# Frame for a 5-inch FPV racing quadcopter

## Who it is for
Pilots who build their own racing quadcopters and fit their own motors, boards, camera and battery. A hobby maker sells the bare frame, assembled, from its catalogue. Crashes are routine, so buyers also want spares.

## Goals
- 5,000 frames a year, at a middle price
- Mend common crash damage at the field with one hand tool, leaving the boards in place
- Few kinds of spare to carry

## Targets
- 127 mm propellers; 225 mm between diagonally opposite motors
- Bare frame within 250 × 200 × 45 mm, standing on the ground
- At most 125 g
- Payload 0.6 kg; peak thrust 15 N at each motor
- Survive 100 N, upward or sideways, at the frame's outermost point beyond a motor
- Stand level for take-off with no screw touching the ground
- Use outdoors, on dust and damp grass

## Must fit
- **Motors:** up to 30 mm across, four M3 screws on circles of 16 to 19 mm
- **Boards:** up to 38 mm square, on 30.5 mm square M3 and 20 mm square M2 patterns; one stack 20 mm high at the centre, and a second mounting place
- **Camera:** 19 mm wide, M2 side screws, tilt set by hand from level to 45°
- **Battery:** about 75 × 38 × 35 mm and 200 g, held by a 20 mm strap
- **Video antenna:** socket for an 8 mm hole

The designer's answer:

## Loads to design for

Four motors at 15 N give 60 N. With 0.6 kg of payload and a frame of about 0.11 kg, that is 60 / 0.71 = 85 m/s². If the whole payload sits on one deck, it presses with 0.6 × 85 = 51 N. The harder case is the crash: 100 N at the very end of an arm.

## Four discs around a narrow body

A square layout on a 225 mm diagonal puts each motor 79.5 mm from the centre line. A 63.5 mm propeller radius then leaves 16 mm of half-width for the body. A 19 mm camera, its side plates and a row of posts outside them need 18.5 mm, and the propellers turn near the level of the upper deck.

I therefore spread the motors sideways to 86.5 mm and bring them in to 71.9 mm fore and aft. Neighbouring discs still clear each other by 143.9 − 127 = 17 mm, and the upper deck clears them by 3.4 mm in plan at its widest place, the nose.

## Separate arms

A one-piece cross needs a blank of about 219 × 174 mm, over three times the area of four nested arms. One broken arm would also scrap it and bring the boards out. Four separate arms win, at the cost of a joint at each root.

All four are the same piece. Two lie on their other face, so outline and root holes are chamfered on both faces. A pilot carries one kind of spare arm.

## The arm at its clamp

The worst section is at the clamp's outer edge, 74.5 mm from the motor axis. There the arm is 10.5 mm wide and 5 mm thick, with a section modulus of 43 mm³ after its chamfers.

- Full thrust: 15 × 74.5 / 43 = 26 MPa.
- 100 N upward at the tip, 26 mm past the motor: 100 × 100.6 / 43 = about 230 MPa.

Carbon-epoxy twill of 600 MPa and 55 GPa carries both. A 4 mm arm would also hold, at about 365 MPa, but would bend twice as far. At 5 mm the motor rises about 0.35 mm under full thrust, if the root holds rigid.

Aluminium 7075 is strong enough, but the sheet parts weigh about 80 g in laminate, and nearly twice the density would add some 70 g.

The parts list calls for phenolic laminate. It is routed alike and weighs about the same, so it proves cutting and fits. It carries thrust but would break under the crash load. Frames for flight must be cut from the carbon sheet, which has to be bought in.

## Two screws per root

From below come bottom plate, arm and clamp, with two M3 screws through all three, 12.5 mm apart. One clamp spans both arms at its end of the body. A finger on each root reaches the centre line and butts on its opposite. It lengthens the root to about 20 mm behind the clamp's edge, so thrust puts only 15 × 74.5 / 20 = 56 N on its far end.

The finger does not stop swivel; the screws do. Their holes are therefore 3.1 mm, against 3.2 mm at the long standoffs. If a sideways knock beats the clamp's friction, the play can still let an arm turn up to 0.2 / 12.5 rad, or 0.9°. A key at the root would stop that. I have left it out so far to keep the clamp a plain plate, but the point is open: the key must go in if an arm slips under 100 N sideways.

## Two decks and eight posts

Slinging the battery underneath would need feet over 35 mm tall. With the board space above, that breaks the 45 mm height limit. The battery goes on top instead, over an open box 25 mm high inside.

Four 25 mm standoffs stand on the bottom plate and four of 17.5 mm on the clamps: 17.5 + 5 + 2.5 = 25. Sheet varies by 0.2 mm, so arms and clamps are paired to 7.5 ±0.1 mm.

With 51 N spread over the 70 mm between the middle posts, the 2.5 mm top plate sees under 40 MPa beside its windows.

The M3 × 25 stack screws end 2.9 mm below the upper deck. Their front and rear pairs stand 27.5 mm apart in the clear, so the 20 mm battery strap passes between them.

## A camera cage without screws

Screwed brackets would add fasteners at the most-hit end. Instead each 2.5 mm side plate drops a tab into a slot in the bottom plate and two tabs into blind pockets under the top plate. It is 24.8 mm high between the decks, so the top plate seats on the standoffs. The gap between the plates is 19.2 mm, and a slanted slot in each takes the camera's M2 screw.

## Feet, doublers and battery grip

Below the arms lie 2.5 mm of plate, a 2 mm doubler and 1.65 mm of screw head: 6.15 mm. The foam feet are 8 mm, which leaves 1.85 mm. The doublers at nose and tail stand about 1.2 mm beyond the plate, so they meet scrapes before the plate does and are cheap to replace. A 1.5 mm rubber pad grips the battery and lifts it clear of screw heads standing 0.4 mm proud.

## Routed sheet, turned posts, cut pads

All the laminate parts are routed. Countersinks, blind pockets and chamfers need a cutter anyway, and a laser beam burns the resin in carbon laminate. Window corners are rounded to at least 1 mm, and the square corners of the camera slots get 1.5 mm reliefs. Standoffs are turned from 6061-T6 and anodised. Rubber and foam are die-cut with adhesive backs.

Bought parts are plated or blackened steel: M3 screws, all with 2 mm hexagon sockets, and serrated press nuts. The nuts sit in the clamps and under the board stack, so tightening draws them in.

## Wires

Motor leads are tied along the arms. The battery lead drops through the long rear window of the top plate, and the antenna socket sits in an 8 mm hole behind it with a tie slot on each side.

## Stacking it, and changing an arm

Press nuts and feet go on first. Eight screws then stand head down in a nest and guide doublers, bottom plate, long standoffs, arms, clamps and short standoffs. The outer arm screws follow from below, then the stack screws, camera plates, top plate, its screws and the battery pad. Screws are tightened to 0.9 N m on medium threadlocker. The stack screws stay dry and 4.5 mm off their seats until the boards go on, and must be run home before flight.

To change an arm, the pilot takes out its two screws from below, slackens the other two in that clamp, and slides the arm out. Top plate and boards stay.

## Check against the brief

- **Propellers and diagonal:** met, 127 mm and 225 mm.
- **Size:** met, 219 × 180 × 37 mm within 250 × 200 × 45 mm.
- **Mass:** 110 g by estimate; to be weighed.
- **Payload and thrust:** the calculated stresses are under 40 MPa in the top plate and 26 MPa in the arm; the whole joint is to be tested.
- **100 N crash load:** missed in phenolic. In carbon the arm has a margin of 2.6 upward, and sideways, with 90 mm³ across its width, it sees only 100 × 100.6 / 90 = about 110 MPa; clamp and screws are to be tested. A sideways hit may leave the arm 0.9° askew, as long as the root has no key.
- **Ground clearance:** four equal feet stand the frame level, 1.85 mm under the doubler screws with the foam unsqueezed; to be tested at flying weight. The backed-out stack screws have only 0.6 mm until run home. A hard landing can touch the heads.
- **Motors, boards and antenna:** met. The motor slots span circles of 16 to 19 mm, with nothing within 15 mm of the axis to foul a 30 mm motor. Boards of 38 mm have about 45 mm between the clamps and 42 mm behind them, with both hole patterns at each place. For the 20 mm stack, 23 mm is free above the stack nuts. The antenna hole is 8 mm.
- **Camera:** width met, 19.2 mm; the full tilt range is to be tested.
- **Battery:** strap path met; grip in hard turns to be tested.
- **Field repair and spares:** one kind of arm, met. One 2 mm key fits every screw, but a standoff may turn with its locked lower screw, so the arm change is to be tested. A broken bottom plate means a full strip-down.
- **Damp and dust:** finishes chosen for it; to be tested.
- **5,000 a year at a middle price:** processes suit the volume; not costed.

One more weak spot: at the tail, only about 0.45 mm of top plate remains between countersink and edge chamfer. That keeps the ears slim, and I hold the tightening torque to 0.9 N m, but it isn't settled: the ears must be widened if they crack in tightening or crash tests.

design.py (build123d, millimetres) builds the pieces and their assembly, and ends with product, the parts list, where each made piece names the folder of its shop programs. Its other words: bodies: what moves as one, the first standing still; joins: how the copies of a body hold; joints: a tree, each at 0 in the pose drawn; lifted: off the floor for this move; stops: copies that meet at the end of a range; order: each copy with the way it comes from, and how far; show: about six seconds of the product at work; comes_out: pulls right out; carries: the load of its use; yearly: how many are made in a year; spec: the ratings, loads, sizes and flows of such a product; tools: tool points with their payload.

FILE: design.py
"""Frame of a 5-inch FPV quadcopter, 225 mm, as sold: without motors, boards, camera or battery."""
import math

from build123d import *


# The nose points to -y. Outlines are lists of corners (x, y, corner radius); a symmetric one lists its +x half.

# Stock
# Frames for flight are cut from FLIGHT_SHEET, which has to be bought in. An arm's root sees 26 MPa at full thrust and 230 MPa with
# 100 N on its tip. Phenolic is routed alike and weighs about the same, but would break at that: it proves programs and fits only.
FLIGHT_SHEET = "3K twill carbon-epoxy, 600 MPa and 55 GPa in bending"
LAMINATE = "phenolic laminate"
# Sheet comes +-0.2 thick and is gauged. A kit's arms and clamps are paired to 7.5 +-0.1 together, so that all eight standoffs
# end level; camera plates are cut from sheet within 0.05 of size.
PLATE_T = 2.5
ARM_T = 5
DOUBLER_T = 2
EDGE_BREAK = 0.4
BATTERY_PAD_T = 1.5
FOOT_L, FOOT_W, FOOT_H, FOOT_R = 24, 9, 8, 2

# Levels above the floor
DECK_GAP = 25
Z_ARM = FOOT_H
Z_BOTTOM = Z_ARM - PLATE_T
Z_DOUBLER = Z_BOTTOM - DOUBLER_T
Z_CLAMP = Z_ARM + ARM_T
Z_CLAMP_TOP = Z_CLAMP + PLATE_T
Z_TOP = Z_ARM + DECK_GAP
Z_DECK = Z_TOP + PLATE_T

# Rotor axes
WHEELBASE = 225
MOTOR_X = 86.5
MOTOR_Y = math.sqrt((WHEELBASE / 2) ** 2 - MOTOR_X**2)
ARM_SWEEP = 30
FOOT_FROM_MOTOR = 34

# Screw places
NOSE_POST = (15.5, -69)
TAIL_POST = (9.6, 86)
ARM_POST = (10.1, 35.2)
ARM_NUT = (18.8, 26.2)
STACK_PITCH = 30.5  # standard 30.5 x 30.5 M3 flight controller mount
MINI_STACK_PITCH = 20  # standard 20 x 20 M2 mount
REAR_STACK_Y = 61

# Holes and fasteners
M3 = 3
M3_PITCH = 0.5
M3_HOLE = 3.2
M3_CLOSE_HOLE = 3.1  # through bottom plate, arm and clamp: the two screws keep the arm from swivelling
LEAD_IN = 0.3  # on the holes that are lowered over a screw, and on the camera plate's foot and front tabs
M2_HOLE = 2.2
NUT_HOLE = 4.2  # reamed; the nut's serrations cut into it, and the screw draws the nut onto its flange
NUT_D, NUT_H, NUT_CHAMFER, NUT_MOUTH_D = 6.3, 2, 0.2, 3.5
NUT_SHANK, NUT_TEETH = 1, 24
NUT_ROOT_D, NUT_CREST_D = 4.1, 4.3  # the crests are 4.4 across before they bite
SINK_D, SINK_H, SINK_ANGLE = 6, 1.7, 90  # head of a DIN 7991 M3 screw
SINK_RIM = SINK_H - (SINK_D - M3) / 2
SEAT_D = 5.6  # the countersinks stop short of the head's rim, which leaves a land between them and the plates' edges
HEAD_PROUD = SINK_RIM + (SINK_D - SEAT_D) / 2
BUTTON_D, BUTTON_H, BUTTON_RIM, BUTTON_CROWN = 5.7, 1.65, 0.25, 2.6  # ISO 7380 heads under the frame
KEY_AF, KEY_DEPTH, TIP_CHAMFER = 2, 1.1, 0.35
TOP_SCREW_L = 8
END_SCREW_L = 10
INNER_SCREW_L = 16
OUTER_SCREW_L = 12
STACK_SCREW_L = 25
STACK_BACKED_OUT = 4.5  # until the boards go on, the stack screws stand dry and so far off their seats

# Standoffs
POST_D, POST_WAIST_D = 6, 5
KNURL_L, KNURL_TEETH, KNURL_ANGLE = 4.5, 18, 30
KNURL_GROOVE_W, KNURL_DEPTH = 0.35, 0.2  # the knurl's vees are drawn as flat grooves
POST_TAPER_L, POST_CHAMFER = 1.2, 0.3
SHORT_POST_L = Z_TOP - Z_CLAMP_TOP
TAP_DRILL = M3 - M3_PITCH
THREAD_DEPTH, TAP_DRILL_DEPTH, DRILL_POINT, MOUTH_D = 7.5, 9, 118, 3.3

# Arm: origin on the motor axis, x toward the tip
MOTOR_BORE = 7.5
MOTOR_CIRCLES = (16, 19)  # standard 16 x 16 and 16 x 19 M3 motor mounts
ARM_TIP = (27.2, 0, 2)
ARM_SIDE = [(19.5, 6.5, 22), (10.2, 9.1, 2), (8, 11.3, 2), (4.2, 10.4, 2), (2, 8.1, 2.5), (-2, 8.1, 2.5), (-4.2, 10.4, 2),
            (-8.4, 11.2, 2), (-14.8, 4.7, 12)]
ARM_NECK = [(-76, -5.3, 2), (-79, 5.3, 2)]  # where the shank meets the root, on each side
ARM_WINDOW = [(8.8, 0, 1.2), (12.8, 3.8, 1.5), (21.8, 0, 1.2)]

# Arm root and clamp, in the frame's coordinates at the rear +x corner
FINGER_Y = (30.9, 35.8)
NUT_LOBE = [(22.7, 27, 2), (21.8, 23, 2.5), (17.6, 22.3, 2.5), (5, FINGER_Y[0], 2)]
POST_LOBE = [(6, 36.8, 1.2), (6.9, 39.2, 1.5), (10.8, 40.2, 4)]
FINGER_R = 0.8  # the two fingers of a pair butt on the centre line
CLAMP_NECK = (0, FINGER_Y[1], 8)
CLAMP_LIP = [(15.5, 38.2, 4), (19, 39.5, 1), (24.6, 30.5, 1), (24.6, 28.8, 1)]

# Camera cage: the side plate's corners are (y, height above the bottom plate, radius)
CAMERA_GAP = 19.2  # standard 19 mm micro camera
CHEEK_X = (CAMERA_GAP + PLATE_T) / 2
TAB_SIDE_PLAY, TAB_END_PLAY = 0.1, 0.2
CHEEK_H = DECK_GAP - 0.2  # the top plate seats on the standoffs, not on the camera plates
FOOT_TAB_Y, FOOT_TAB_L, FOOT_TAB_H = -77.3, 6, 2.2
FRONT_TAB_Y, REAR_TAB_Y, TOP_TAB_L, TOP_TAB_ROOT_R = -65.5, -41.5, 3, 0.9
POCKET_L, POCKET_W, POCKET_DEPTH = 5.6, PLATE_T + 0.2, 1.5
POCKET_LEAD_IN = 0.6  # on the pockets' mouths and the rear tab, which it catches however the plate stands in its slot
FRONT_TAB_TIP = CHEEK_H + POCKET_DEPTH
REAR_TAB_TIP = FRONT_TAB_TIP - 0.2  # clear of the pocket's floor even over thin arms and clamps
TAB_CORNER_R, TAB_TIP_R = 1, 0.3  # the tip's radius leads the tab into its slot
RELIEF_D, RELIEF_INSET = 1.5, 0.5
NOSE_TIP_Y = -77.4
HEEL_Y = -69.5  # well behind the plate's centre of mass, so that it stands by itself in its slot
CHEEK_BACK = [(HEEL_Y, 0, 0), (HEEL_Y, 1, 0.5), (-72, 4, 3), (-67.3, 19.7, 3)]
CHEEK_FINGER = [(-46, 20.3, 2), (REAR_TAB_Y + TOP_TAB_L / 2, 23, 2)]  # under the top plate
CHEEK_SADDLE = [(REAR_TAB_Y - TOP_TAB_L / 2, 24, 1), (-46, 22.8, 2), (-61, 22.8, 2), (-62.5, CHEEK_H, 0.5)]
HORN_Y = NOSE_TIP_Y - TAB_END_PLAY
CHEEK_FRONT = [(HORN_Y, 27.2, 0.3), (-85, 24.8, 11), (-87.2, 14.3, 0.8), (-78.3, 7.8, 1.5), (-80.5, 2.3, 1.5),
               (-82.6, 1.5, 0.5), (-82.6, 0, 0)]
CAMERA_SLOT = (-73.8, 13.5)
CAMERA_SLOT_L, CAMERA_SLOT_ANGLE = 4.2, -30

# Bottom plate
BOTTOM_NOSE = [(0, -83.3, 20), (6.8, -82.1, 1.5), (9.3, -84.9, 2), (17.2, -79.3, 14), (19.1, -67, 2), (15.9, -64, 2), (16.8, -40.3, 3)]
BOTTOM_MIDDLE = [(24.7, -28, 2), (19.2, -17.5, 2), (19.2, -12.3, 2), (17, -10, 2), (17, 10, 2), (19.2, 12.3, 2), (19.2, 17.5, 2),
                 (24.7, 26.5, 2), (18.5, 41, 3), (18.4, 47, 2), (12.8, 52.6, 2)]
BOTTOM_TAIL = [(11.8, 69, 2), (19, 75.4, 2), (17.2, 79.6, 2), (13.6, 81.6, 2), (12.4, 89.7, 1.5), (7.4, 92.2, 1.2), (5, 88.4, 2),
               (0, 87.6, 15)]
NOSE_WINDOW = [(1.3, -70, 1), (9.6, -68.6, 1), (5.8, -78.2, 1.5), (1.4, -78.8, 1)]
STACK_WINDOW = [(1.4, 11.3, 1.2), (4.6, 8.9, 1.5), (10, 20.3, 1.5), (3.6, 24.6, 2)]
BOTTOM_WINDOWS = [
    NOSE_WINDOW,
    [(2.3, -56, 1), (10.6, -50.3, 1), (10.6, -63.2, 1), (2.3, -67.3, 1)],
    [(2.9, -37.2, 1), (9.7, -45.9, 1), (1.4, -51.2, 1)],
    [(x, -y, r) for x, y, r in STACK_WINDOW],
    STACK_WINDOW,
    [(1.5, 40.7, 1), (5.7, 43, 1), (7.1, 58, 1), (1.5, 55.4, 1)],
    [(1.9, 58.4, 1), (6.9, 60.8, 1), (6.1, 69.2, 1), (1.9, 66.8, 1)],
]
BOTTOM_CENTRE_WINDOWS = [[(0, -8.7, 1.5), (3, -6.6, 1.2), (3, 6.6, 1.2), (0, 8.7, 1.5)],
                         [(0, 69.2, 2), (5.6, 71.8, 1.5), (4.7, 83.3, 2), (0, 84.4, 6)]]
TIE_SLOT_X, TIE_SLOT_L, TIE_SLOT_W = 6.2, 9.5, 2.3

# Doublers
NOSE_DOUBLER = [(0, -84.3, 20), (6.3, -83.2, 1.5), (9.3, -86.2, 2.5), (18.2, -80.3, 15), (20.6, -67, 2.5), (13.5, -61, 2),
                (0, -66.5, 2)]  # rear edge
TAIL_DOUBLER = [(0, 84.4, 10), (5.3, 83.6, 1.5), (7.8, 80.4, 1.5), (14.8, 82.5, 1.2), (13.5, 90.8, 1.5), (7.6, 93.4, 1.5), (4.8, 89.6, 2),
                (0, 88.8, 15)]  # front edge

# Top plate
SPINE_X = 13.6
TOP_NOSE = [(9.3, -68.5, 8), (9.3, NOSE_TIP_Y, 0.6), (12.2, NOSE_TIP_Y, 1), (19.3, -74, 9), (19.9, -64.7, 2.5), (15.4, -60.3, 2),
            (15.4, -40.3, 2), (16.7, -38.2, 2), (15.7, -30.3, 2), (SPINE_X, -28.3, 2)]
TOP_WAIST = [(SPINE_X, -6, 3), (14.2, -4, 3), (14.2, 4, 3), (SPINE_X, 6, 3), (SPINE_X, 28.8, 2), (15.5, 31, 2), (16.6, 39, 2), (12.7, 44.2, 2)]
TOP_TAIL = [(10, 68.3, 4), (15.4, 77.2, 3), (12.4, 90.3, 1.2), (6.9, 93, 0.8), (5.7, 84.6, 2), (0, 81.4, 2)]
LATTICE = [[(1.5, 1.5, 1), (10.2, 1.5, 1), (1.5, 11.7, 1)],
           [(9.2, 7.4, 1), (9.2, 23.3, 1), (2.9, 14.8, 1)],
           [(1.5, 18, 1), (9.2, 28.4, 1), (1.5, 35, 1)]]
DECK_WINDOW = [(5.5, -56, 1.2), (8.1, -59.3, 1.5), (6.5, -68, 1), (2.7, -65, 1.2), (1.7, -60.8, 1.2)]
DECK_SLOT = [(0, -38.8, 3), (7.6, -41.4, 1.2), (7.6, -43.9, 1.2)]
LEAD_WINDOW = [(0, 38.5, 2), (6.2, 42.2, 1.5), (4.3, 64.3, 2), (0, 66.1, 3)]
GILL_X, GILL_Y, GILL_PITCH, GILL_COUNT = 11.1, -53.3, 6, 3
GILL_L, GILL_W, GILL_ANGLE = 3.6, 2.2, -25
ANTENNA_Y, ANTENNA_D = 74.1, 8
ANTENNA_SLOT_X, ANTENNA_SLOT_L, ANTENNA_SLOT_W = 6, 3.6, 1.9

# Battery pad
PAD_INSET = 0.3
PAD_FRONT = [(1.6, -17.9, 2), (9.6, -28.3, 2.5), (SPINE_X - PAD_INSET, -26, 2.5)]
PAD_FORK = [(10.6, 60.3, 1.2), (4.8, 59.7, 0.6)]
PAD_SCREW_HOLE = 6.4  # lets the screw out without lifting the pad


def both_sides(points):
    return [(side * x, y) for x, y in points for side in (1, -1)]


def four_corners(x, y):
    return both_sides([(x, y), (x, -y)])


def from_below(x, y, z):
    return Location((x, y, z), (180, 0, 0))


def mirrored(corners):
    return [(-x, y, r) for x, y, r in reversed(corners)]


def symmetric(half):
    """The whole outline from its +x half."""
    return half + [c for c in mirrored(half) if c[0]]


def pairs(windows):
    return [w for window in windows for w in (window, mirrored(window))]


def profile(corners):
    """The face of the polygon through the corners, each rounded to its radius."""
    with BuildSketch(mode=Mode.PRIVATE) as sketch:
        with BuildLine():
            FilletPolyline(*[c[:2] for c in corners], radius=[c[2] for c in corners], close=True)
        make_face()
    face = sketch.face()
    return face if face.normal_at().Z > 0 else -face


def both_rims(plate):
    levels = plate.edges().group_by(Axis.Z)
    return levels[0] + levels[-1]


def on_arm(x, y):
    """A point of the frame's rear +x corner, in the arm's own coordinates."""
    point = Vector(x - MOTOR_X, y - MOTOR_Y).rotate(Axis.Z, -ARM_SWEEP)
    return point.X, point.Y


def tab_slot(x, y, tab_length):
    """Corners of the slot that takes a camera plate's tab."""
    dx, dy = (PLATE_T + TAB_SIDE_PLAY) / 2, (tab_length + TAB_END_PLAY) / 2
    return [(x + i * dx, y + j * dy, TAB_CORNER_R) for i, j in ((1, 1), (-1, 1), (-1, -1), (1, -1))]


def dog_bones(outline):
    """Centres of the reliefs that clear the cutter's radius out of each square corner of a tab or slot."""
    centres = []
    for before, (x, y, r), after in zip(outline[-1:] + outline, outline, outline[1:] + outline):
        a, b = (Vector(c[0] - x, c[1] - y).normalized() for c in (before, after))
        if r == TAB_CORNER_R and abs(a.dot(b)) < 1e-6:
            centres.append((x + RELIEF_INSET * (a + b).X, y + RELIEF_INSET * (a + b).Y))
    return centres


def tab(y, length, root, tip, root_r):
    """Corners of a camera plate's tab, from its front root to its rear root."""
    front, rear = y - length / 2, y + length / 2
    return [(front, root, root_r), (front, tip, TAB_TIP_R), (rear, tip, TAB_TIP_R), (rear, root, root_r)]


def lead_in_holes(points, d):
    """Screw holes through a plate that lies on z = 0, chamfered on its underside."""
    with Locations([from_below(x, y, 0) for x, y in points]):
        CounterSinkHole(d / 2, d / 2 + LEAD_IN, counter_sink_angle=SINK_ANGLE)


MOTORS = four_corners(MOTOR_X, MOTOR_Y)
NOSE_POSTS, TAIL_POSTS = both_sides([NOSE_POST]), both_sides([TAIL_POST])
ARM_POSTS, ARM_NUTS = four_corners(*ARM_POST), four_corners(*ARM_NUT)
ALL_POSTS = NOSE_POSTS + TAIL_POSTS + ARM_POSTS
STACK = four_corners(STACK_PITCH / 2, STACK_PITCH / 2)
REAR_STACK = [(x, y + REAR_STACK_Y) for x, y in STACK]
MINI_STACKS = [(x, y + centre) for centre in (0, REAR_STACK_Y) for x, y in four_corners(MINI_STACK_PITCH / 2, MINI_STACK_PITCH / 2)]
FOOT_SLOTS = [tab_slot(x, y, FOOT_TAB_L) for x, y in both_sides([(CHEEK_X, FOOT_TAB_Y)])]
TOP_POCKETS = both_sides([(CHEEK_X, FRONT_TAB_Y), (CHEEK_X, REAR_TAB_Y)])
FRONT_LATTICE = [[(x, -y, r) for x, y, r in window] for window in LATTICE]
ARM_ROOT = [(*on_arm(x, y), r) for x, y, r in [*NUT_LOBE, *[(0, y, FINGER_R) for y in FINGER_Y], *POST_LOBE]]
ARM_OUTLINE = [ARM_TIP, *[(x, -y, r) for x, y, r in ARM_SIDE], ARM_NECK[0], *ARM_ROOT, ARM_NECK[1], *reversed(ARM_SIDE)]
ARM_HOLES = [on_arm(*ARM_NUT), on_arm(*ARM_POST)]
CLAMP_OUTLINE = symmetric([CLAMP_NECK, *POST_LOBE, *CLAMP_LIP, *NUT_LOBE])
FRONT_TAB = tab(FRONT_TAB_Y, TOP_TAB_L, CHEEK_H, FRONT_TAB_TIP, TOP_TAB_ROOT_R)[::-1]
REAR_TAB = tab(REAR_TAB_Y, TOP_TAB_L, CHEEK_H, REAR_TAB_TIP, TOP_TAB_ROOT_R)[::-1]
CHEEK_OUTLINE = [*tab(FOOT_TAB_Y, FOOT_TAB_L, 0, -FOOT_TAB_H, TAB_CORNER_R), *CHEEK_BACK, *CHEEK_FINGER, *REAR_TAB[1:3], *CHEEK_SADDLE,
                 *FRONT_TAB, (HORN_Y, CHEEK_H, TAB_CORNER_R), *CHEEK_FRONT]
TAB_TIPS = [(FOOT_TAB_Y, FOOT_TAB_L, -FOOT_TAB_H, LEAD_IN),  # middle, length, height and chamfer of each
            (FRONT_TAB_Y, TOP_TAB_L, FRONT_TAB_TIP, LEAD_IN), (REAR_TAB_Y, TOP_TAB_L, REAR_TAB_TIP, POCKET_LEAD_IN)]
PAD_OUTLINE = symmetric([*PAD_FRONT, *[(x - PAD_INSET, y, r) for x, y, r in TOP_WAIST], *PAD_FORK, *LEAD_WINDOW[1::-1]])
PAD_WINDOWS = pairs(LATTICE + FRONT_LATTICE[:2])


def make_arm():
    window = ARM_WINDOW + [(x, -y, r) for x, y, r in ARM_WINDOW if y]
    with BuildPart() as arm:
        extrude(profile(ARM_OUTLINE), ARM_T)
        chamfer(both_rims(arm), EDGE_BREAK)
        extrude(profile(window), ARM_T, mode=Mode.SUBTRACT)
        with BuildSketch():
            Circle(MOTOR_BORE / 2)
            with PolarLocations(sum(MOTOR_CIRCLES) / 4, 4, start_angle=45):
                SlotCenterToCenter((MOTOR_CIRCLES[1] - MOTOR_CIRCLES[0]) / 2, M3_CLOSE_HOLE)
        extrude(amount=ARM_T, mode=Mode.SUBTRACT)
        lead_in_holes(ARM_HOLES, M3_CLOSE_HOLE)
        with Locations([(x, y, ARM_T) for x, y in ARM_HOLES]):
            CounterSinkHole(M3_CLOSE_HOLE / 2, M3_CLOSE_HOLE / 2 + LEAD_IN, counter_sink_angle=SINK_ANGLE)
    return arm.part


def make_bottom_plate():
    with BuildPart() as plate:
        extrude(profile(symmetric(BOTTOM_NOSE + BOTTOM_MIDDLE + BOTTOM_TAIL)), PLATE_T)
        chamfer(both_rims(plate), EDGE_BREAK)
        windows = pairs(BOTTOM_WINDOWS) + [symmetric(w) for w in BOTTOM_CENTRE_WINDOWS] + FOOT_SLOTS
        extrude([profile(w) for w in windows], PLATE_T, mode=Mode.SUBTRACT)
        with BuildSketch():
            with Locations(both_sides([(TIE_SLOT_X, 0)])):
                SlotOverall(TIE_SLOT_L, TIE_SLOT_W, rotation=90)
            with Locations([p for slot in FOOT_SLOTS for p in dog_bones(slot)]):
                Circle(RELIEF_D / 2)
        extrude(amount=PLATE_T, mode=Mode.SUBTRACT)
        lead_in_holes(NOSE_POSTS + TAIL_POSTS, M3_HOLE)
        lead_in_holes(ARM_POSTS + ARM_NUTS, M3_CLOSE_HOLE)
        with Locations(REAR_STACK):
            Hole(M3_HOLE / 2)
        with Locations([from_below(x, y, 0) for x, y in STACK]):
            CounterSinkHole(NUT_HOLE / 2, SEAT_D / 2, counter_sink_angle=SINK_ANGLE)
        with Locations(MINI_STACKS):
            Hole(M2_HOLE / 2)
    return plate.part


def make_top_plate():
    with BuildPart() as plate:
        extrude(profile(symmetric(TOP_NOSE + TOP_WAIST + TOP_TAIL)), PLATE_T)
        chamfer(both_rims(plate), EDGE_BREAK)
        windows = pairs(LATTICE + FRONT_LATTICE + [DECK_WINDOW]) + [symmetric(DECK_SLOT), symmetric(LEAD_WINDOW)]
        extrude([profile(w) for w in windows], PLATE_T, mode=Mode.SUBTRACT)
        with BuildSketch():
            with Locations((GILL_X, GILL_Y)), GridLocations(0, GILL_PITCH, 1, GILL_COUNT):
                SlotOverall(GILL_L, GILL_W, rotation=GILL_ANGLE)
            with Locations((ANTENNA_SLOT_X, ANTENNA_Y)):
                SlotOverall(ANTENNA_SLOT_L, ANTENNA_SLOT_W, rotation=90)
            mirror(about=Plane.YZ)
            with Locations((0, ANTENNA_Y)):
                Circle(ANTENNA_D / 2)
        extrude(amount=PLATE_T, mode=Mode.SUBTRACT)
        # blind pockets for the camera plates' tabs
        with BuildSketch():
            with Locations(TOP_POCKETS):
                SlotOverall(POCKET_L, POCKET_W, rotation=90)
        extrude(amount=POCKET_DEPTH, mode=Mode.SUBTRACT)
        chamfer(plate.edges(Select.LAST).group_by(Axis.Z)[0], POCKET_LEAD_IN)
        with Locations([(x, y, PLATE_T) for x, y in ALL_POSTS]):
            CounterSinkHole(M3_HOLE / 2, SEAT_D / 2, counter_sink_angle=SINK_ANGLE)
    return plate.part


def make_arm_clamp():
    with BuildPart() as clamp:
        extrude(profile(CLAMP_OUTLINE), PLATE_T)
        chamfer(clamp.edges().group_by(Axis.Z)[-1], EDGE_BREAK)
        lead_in_holes(both_sides([ARM_POST]), M3_CLOSE_HOLE)
        with Locations(both_sides([ARM_NUT])):
            Hole(NUT_HOLE / 2)
    return clamp.part


def make_nose_doubler():
    with BuildPart() as doubler:
        extrude(profile(symmetric(NOSE_DOUBLER)), DOUBLER_T)
        chamfer(both_rims(doubler), EDGE_BREAK)
        extrude([profile(w) for w in pairs([NOSE_WINDOW])], DOUBLER_T, mode=Mode.SUBTRACT)
        lead_in_holes(NOSE_POSTS, M3_HOLE)
    return doubler.part


def make_tail_doubler():
    with BuildPart() as doubler:
        extrude(profile(symmetric(TAIL_DOUBLER)), DOUBLER_T)
        chamfer(both_rims(doubler), EDGE_BREAK)
        lead_in_holes(TAIL_POSTS, M3_HOLE)
    return doubler.part


def make_camera_plate():
    with BuildPart() as plate:
        extrude(profile(CHEEK_OUTLINE), PLATE_T)
        with BuildSketch():
            with Locations(CAMERA_SLOT):
                SlotOverall(CAMERA_SLOT_L, M2_HOLE, rotation=CAMERA_SLOT_ANGLE)
            with Locations(dog_bones(CHEEK_OUTLINE)):
                Circle(RELIEF_D / 2)
        extrude(amount=PLATE_T, mode=Mode.SUBTRACT)
        for y, length, height, lead_in in TAB_TIPS:
            with BuildSketch(Plane.YZ.offset(y)):
                with Locations((height, 0), (height, PLATE_T)):
                    RegularPolygon(lead_in, 4)
            extrude(amount=length / 2, both=True, mode=Mode.SUBTRACT)
    return plate.part


def knurl_diamonds():
    """The raised diamonds of one knurled end, about their middle; their feet reach into the pillar."""
    width = KNURL_L - POST_CHAMFER
    with BuildPart() as band:
        Cylinder(POST_D / 2, width)
        Cylinder(POST_D / 2 - 1.5 * KNURL_DEPTH, width, mode=Mode.SUBTRACT)
        for hand in (1, -1):
            with PolarLocations(POST_D / 2, KNURL_TEETH):
                Box(POST_D / 2, KNURL_GROOVE_W, 2 * width, rotation=(hand * KNURL_ANGLE, 0, 0), mode=Mode.SUBTRACT)
    return band.part


def standoff(length):
    """A waisted pillar with diamond-knurled ends, tapped M3 at both."""
    end, waist, core = POST_D / 2, POST_WAIST_D / 2, TAP_DRILL / 2
    root, run_out = end - KNURL_DEPTH, POST_TAPER_L * KNURL_DEPTH / (end - waist)
    lower = [(0, 0), (end - POST_CHAMFER, 0), (root, POST_CHAMFER - KNURL_DEPTH), (root, KNURL_L + run_out), (waist, KNURL_L + POST_TAPER_L)]
    diamonds, middle = knurl_diamonds(), (POST_CHAMFER + KNURL_L) / 2
    point = core / math.tan(math.radians(DRILL_POINT / 2))
    bore = [(0, 0), (MOUTH_D / 2, 0), (M3 / 2, (MOUTH_D - M3) / 2), (M3 / 2, THREAD_DEPTH), (core, THREAD_DEPTH),
            (core, TAP_DRILL_DEPTH), (0, TAP_DRILL_DEPTH + point)]
    with BuildPart() as post:
        with BuildSketch(Plane.XZ):
            Polygon(*lower, *[(r, length - z) for r, z in reversed(lower)], align=None)
            Polygon(*bore, align=None, mode=Mode.SUBTRACT)
            Polygon(*[(r, length - z) for r, z in reversed(bore)], align=None, mode=Mode.SUBTRACT)
        revolve(axis=Axis.Z)
        with Locations((0, 0, middle), (0, 0, length - middle)):
            add(diamonds)
    return post.part


def make_long_standoff():
    return standoff(DECK_GAP)


def make_short_standoff():
    return standoff(SHORT_POST_L)


def make_battery_pad():
    with BuildPart() as pad:
        extrude(profile(PAD_OUTLINE), BATTERY_PAD_T)
        extrude([profile(w) for w in PAD_WINDOWS], BATTERY_PAD_T, mode=Mode.SUBTRACT)
        with Locations(both_sides([ARM_POST])):
            Hole(PAD_SCREW_HOLE / 2)
    return pad.part


def make_landing_pad():
    with BuildPart() as pad:
        with BuildSketch():
            RectangleRounded(FOOT_L, FOOT_W, FOOT_R)
        extrude(amount=FOOT_H)
    return pad.part


def make_press_nut():
    with BuildPart() as nut:
        Cylinder(NUT_D / 2, NUT_H, align=(Align.CENTER, Align.CENTER, Align.MIN))
        chamfer(nut.edges().sort_by(Axis.Z)[-1], NUT_CHAMFER)
        with BuildSketch():
            Circle(NUT_CREST_D / 2)
            with PolarLocations(NUT_CREST_D / 2, NUT_TEETH):
                Circle((NUT_CREST_D - NUT_ROOT_D) / 2, mode=Mode.SUBTRACT)
        extrude(amount=-NUT_SHANK)
        with Locations((0, 0, NUT_H), from_below(0, 0, -NUT_SHANK)):
            CounterSinkHole(M3 / 2, NUT_MOUTH_D / 2, counter_sink_angle=SINK_ANGLE)
    return nut.part


def make_button_screw(length):
    with BuildPart() as screw:
        with BuildSketch(Plane.XZ):
            with BuildLine():
                side = Polyline((BUTTON_CROWN / 2, BUTTON_H), (0, BUTTON_H), (0, -length), (M3 / 2 - TIP_CHAMFER, -length),
                                (M3 / 2, TIP_CHAMFER - length), (M3 / 2, 0), (BUTTON_D / 2, 0), (BUTTON_D / 2, BUTTON_RIM))
                RadiusArc(side @ 0, side @ 1, BUTTON_D / 2)
            make_face()
        revolve(axis=Axis.Z)
        with BuildSketch(Plane.XY.offset(BUTTON_H)):
            RegularPolygon(KEY_AF / 2, 6, major_radius=False)
        extrude(amount=-KEY_DEPTH, mode=Mode.SUBTRACT)
    return screw.part


def make_countersunk_screw(length):
    with BuildPart() as screw:
        with BuildSketch(Plane.XZ):
            Polygon((0, 0), (0, -length), (M3 / 2 - TIP_CHAMFER, -length), (M3 / 2, TIP_CHAMFER - length), (M3 / 2, -SINK_H),
                    (SINK_D / 2, -SINK_RIM), (SINK_D / 2, 0), align=None)
        revolve(axis=Axis.Z)
        with BuildSketch():
            RegularPolygon(KEY_AF / 2, 6, major_radius=False)
        extrude(amount=-KEY_DEPTH, mode=Mode.SUBTRACT)
    return screw.part


def arm_place(x, y):
    """The arm whose motor lies at x, y. Two of the four lie on their other face."""
    heading = math.radians(ARM_SWEEP)
    along = (math.copysign(math.cos(heading), x), math.copysign(math.sin(heading), y), 0)
    face_up = x * y > 0
    return Location(Plane((x, y, Z_ARM if face_up else Z_CLAMP), x_dir=along, z_dir=(0, 0, 1 if face_up else -1)))


def foot_place(x, y):
    along = Plane(arm_place(x, y)).x_dir
    return Location(Plane(Vector(x, y) - along * FOOT_FROM_MOTOR, x_dir=along, z_dir=(0, 0, 1)))


if __name__ == "__main__":
    arm, clamp, cheek, foot = make_arm(), make_arm_clamp(), make_camera_plate(), make_landing_pad()
    long_post, short_post, nut = make_long_standoff(), make_short_standoff(), make_press_nut()
    top_screw, stack_screw = map(make_countersunk_screw, (TOP_SCREW_L, STACK_SCREW_L))
    end_screw, inner_screw, outer_screw = map(make_button_screw, (END_SCREW_L, INNER_SCREW_L, OUTER_SCREW_L))
    assembly = Compound(children=[
        Location((0, 0, Z_BOTTOM)) * make_bottom_plate(),  # Bottom plate-1
        Location((0, 0, Z_TOP)) * make_top_plate(),  # Top plate-1
        Location((0, 0, Z_DOUBLER)) * make_nose_doubler(),  # Nose doubler-1
        Location((0, 0, Z_DOUBLER)) * make_tail_doubler(),  # Tail doubler-1
        Location((0, 0, Z_DECK)) * make_battery_pad(),  # Battery pad-1
        *[arm_place(x, y) * arm for x, y in MOTORS],  # Arm
        *[foot_place(x, y) * foot for x, y in MOTORS],  # Landing pad
        *[Location((0, 0, Z_CLAMP), (0, 0, turn)) * clamp for turn in (0, 180)],  # Arm clamp
        *[Location(Plane.YZ.offset(x - PLATE_T / 2)) * Location((0, Z_ARM)) * cheek for x in (CHEEK_X, -CHEEK_X)],  # Camera plate
        *[Location((x, y, Z_ARM)) * long_post for x, y in NOSE_POSTS + TAIL_POSTS],  # Long standoff
        *[Location((x, y, Z_CLAMP_TOP)) * short_post for x, y in ARM_POSTS],  # Short standoff
        *[Location((x, y, Z_CLAMP_TOP)) * nut for x, y in ARM_NUTS],  # Clamp nut
        *[Location((x, y, Z_ARM)) * nut for x, y in STACK],  # Stack nut
        *[Location((x, y, Z_DECK + HEAD_PROUD)) * top_screw for x, y in ALL_POSTS],  # Top screw
        *[from_below(x, y, Z_DOUBLER) * end_screw for x, y in NOSE_POSTS + TAIL_POSTS],  # Doubler screw
        *[from_below(x, y, Z_BOTTOM) * inner_screw for x, y in ARM_POSTS],  # Inner arm screw
        *[from_below(x, y, Z_BOTTOM) * outer_screw for x, y in ARM_NUTS],  # Outer arm screw
        *[from_below(x, y, Z_BOTTOM - HEAD_PROUD - STACK_BACKED_OUT) * stack_screw for x, y in STACK],  # Stack screw
    ])


def copies(name, count=4):
    return [f"{name}-{n}" for n in range(1, count + 1)]


def laminate(folder):
    return {"folder": folder, "material": LAMINATE, "finish": "#323235 plastic"}


def pillar(folder, length):
    ends = ((0, THREAD_DEPTH), (length, length - THREAD_DEPTH))
    return {"folder": folder, "material": "aluminium 6061-T6", "finish": "#4a4c52 anodised aluminium",
            "threads": [{"male": False, "d": M3, "pitch": M3_PITCH, "from": [0, 0, a], "to": [0, 0, b]} for a, b in ends]}


def countersunk(length, finish):
    return {"bought": f"countersunk socket screw DIN 7991 M3x{length}", "material": "steel", "finish": finish,
            "threads": [{"male": True, "d": M3, "pitch": M3_PITCH, "from": [0, 0, -SINK_H], "to": [0, 0, -length]}]}


def press_nut(finish):
    return {"bought": f"serrated press nut M3 for laminate, {NUT_D} x {NUT_H}, hole {NUT_HOLE}", "material": "steel", "finish": finish,
            "threads": [{"male": False, "d": M3, "pitch": M3_PITCH, "from": [0, 0, NUT_H], "to": [0, 0, -NUT_SHANK]}]}


def built_aside(name, piece, fittings, way):
    return {"group": name, "steps": [{"put": [piece]}, {"put": fittings, "from": way, "travel": 10}]}


UP, DOWN = [0, 0, 1], [0, 0, -1]
PADDED_ARMS = [f"padded arm {n}" for n in range(1, len(MOTORS) + 1)]
GOLD = "#e9dfae plated steel"
STACK_SCREWS = [f"stack screw {n}" for n in range(1, len(STACK) + 1)]
RUN_HOME = 360 * STACK_BACKED_OUT / M3_PITCH
RUN_OUT = RUN_HOME - 360 * (STACK_SCREW_L - HEAD_PROUD - PLATE_T + NUT_SHANK) / M3_PITCH
PAYLOAD_KG = 0.6  # motors, boards, cameras and battery, all taken to lie on the battery pad
THRUST_N = 15  # peak of one rotor

product = {
    "name": "5-inch FPV quadcopter frame, 225 mm",
    "yearly": 5000,  # an estimate
    "pieces": {
        "Bottom plate": laminate("bottom_plate"),
        "Top plate": laminate("top_plate"),
        "Arm": laminate("arm"),
        "Arm clamp": laminate("arm_clamp"),
        "Camera plate": laminate("camera_plate"),
        "Nose doubler": laminate("nose_doubler"),
        "Tail doubler": laminate("tail_doubler"),
        "Long standoff": pillar("long_standoff", DECK_GAP),
        "Short standoff": pillar("short_standoff", SHORT_POST_L),
        "Battery pad": {"folder": "battery_pad", "material": "rubber EPDM", "finish": "black rubber"},
        "Landing pad": {"folder": "landing_pad", "material": "foam", "finish": "black foam"},
        "Clamp nut": press_nut("zinc steel"),
        "Stack nut": press_nut("blackened steel"),
        "Top screw": countersunk(TOP_SCREW_L, GOLD),
        "Doubler screw": {"bought": f"ISO7380 M3x{END_SCREW_L}", "finish": GOLD},
        "Inner arm screw": {"bought": f"ISO7380 M3x{INNER_SCREW_L}", "finish": GOLD},
        "Outer arm screw": {"bought": f"ISO7380 M3x{OUTER_SCREW_L}", "finish": GOLD},
        "Stack screw": countersunk(STACK_SCREW_L, "blackened steel"),
    },
    "bodies": {"frame": ["Bottom plate-1"], **{name: [screw] for name, screw in zip(STACK_SCREWS, copies("Stack screw"))}},
    "joints": [{"name": name, "type": "screw", "on": "frame", "moves": name, "at": [x, y, Z_ARM], "axis": UP, "pitch": M3_PITCH,
                "range": [RUN_OUT, RUN_HOME], "comes_out": True, "lifted": True} for name, (x, y) in zip(STACK_SCREWS, STACK)],
    "stops": [{"joint": name, "at": RUN_HOME, "between": [screw, "Bottom plate-1"]} for name, screw in zip(STACK_SCREWS, copies("Stack screw"))],
    # Every screw is done up to 0.9 N m on medium threadlocker, which a hex key undoes
    # The stack screws get theirs only as they are run home, which is the last thing done before the frame is used.
    # The pads' glue is their own self-adhesive back.
    "joins": [
        *[[nut, "Bottom plate-1", "press"] for nut in copies("Stack nut")],
        *[[nut, f"Arm clamp-{1 + k // 2}", "press"] for k, nut in enumerate(copies("Clamp nut"))],
        *[[pad, arm, "glue"] for pad, arm in zip(copies("Landing pad"), copies("Arm"))],
        ["Battery pad-1", "Top plate-1", "glue"],
    ],
    # The frame is stacked from above in a nest: eight upright hex bits hold the doubler screws and inner arm screws head down,
    # as pilots for every plate, and four pegs take the motor bores. Each arm lies on its landing pad and the bottom plate.
    "order": [
        built_aside("lower deck", "Bottom plate-1", copies("Stack nut"), UP),
        built_aside("rear clamp", "Arm clamp-1", copies("Clamp nut")[:2], UP),
        built_aside("front clamp", "Arm clamp-2", copies("Clamp nut")[2:], UP),
        *[built_aside(name, arm, [pad], DOWN) for name, arm, pad in zip(PADDED_ARMS, copies("Arm"), copies("Landing pad"))],
        {"put": copies("Doubler screw") + copies("Inner arm screw")},
        {"put": ["Nose doubler-1", "Tail doubler-1"], "from": UP, "travel": 20},
        {"put": ["@lower deck"], "from": UP, "travel": 25},
        {"put": copies("Long standoff"), "from": UP, "travel": 30},
        *[{"put": [f"@{name}"], "from": UP, "travel": 35} for name in PADDED_ARMS + ["rear clamp", "front clamp"]],
        {"put": copies("Short standoff"), "from": UP, "travel": 20},
        # All is captive now; the next screws are driven through holes in the nest.
        {"put": copies("Outer arm screw"), "from": DOWN, "travel": 20},
        {"put": copies("Stack screw"), "from": DOWN, "travel": 25},
        {"put": copies("Camera plate", 2), "from": UP, "travel": 30},
        {"put": ["Top plate-1"], "from": UP, "travel": 15},
        {"put": copies("Top screw", 8), "from": UP, "travel": 15},
        {"put": ["Battery pad-1"], "from": UP, "travel": 10},
    ],
    "show": [{"move": {name: turn for name in STACK_SCREWS}, "seconds": 3} for turn in (RUN_OUT / 2, RUN_HOME)],
    "tools": [{"on": "Battery pad-1", "at": [0, 0, Z_DECK + BATTERY_PAD_T], "payload_kg": PAYLOAD_KG}],
    "carries": [{"on": ["Battery pad-1"], "newtons": round(9.81 * PAYLOAD_KG)}],
    "spec": {
        "grams": 110,
        "loads": [{"on": arm, "newtons": THRUST_N, "way": UP, "at": [x, y, Z_CLAMP]} for arm, (x, y) in zip(copies("Arm"), MOTORS)],
    },
}
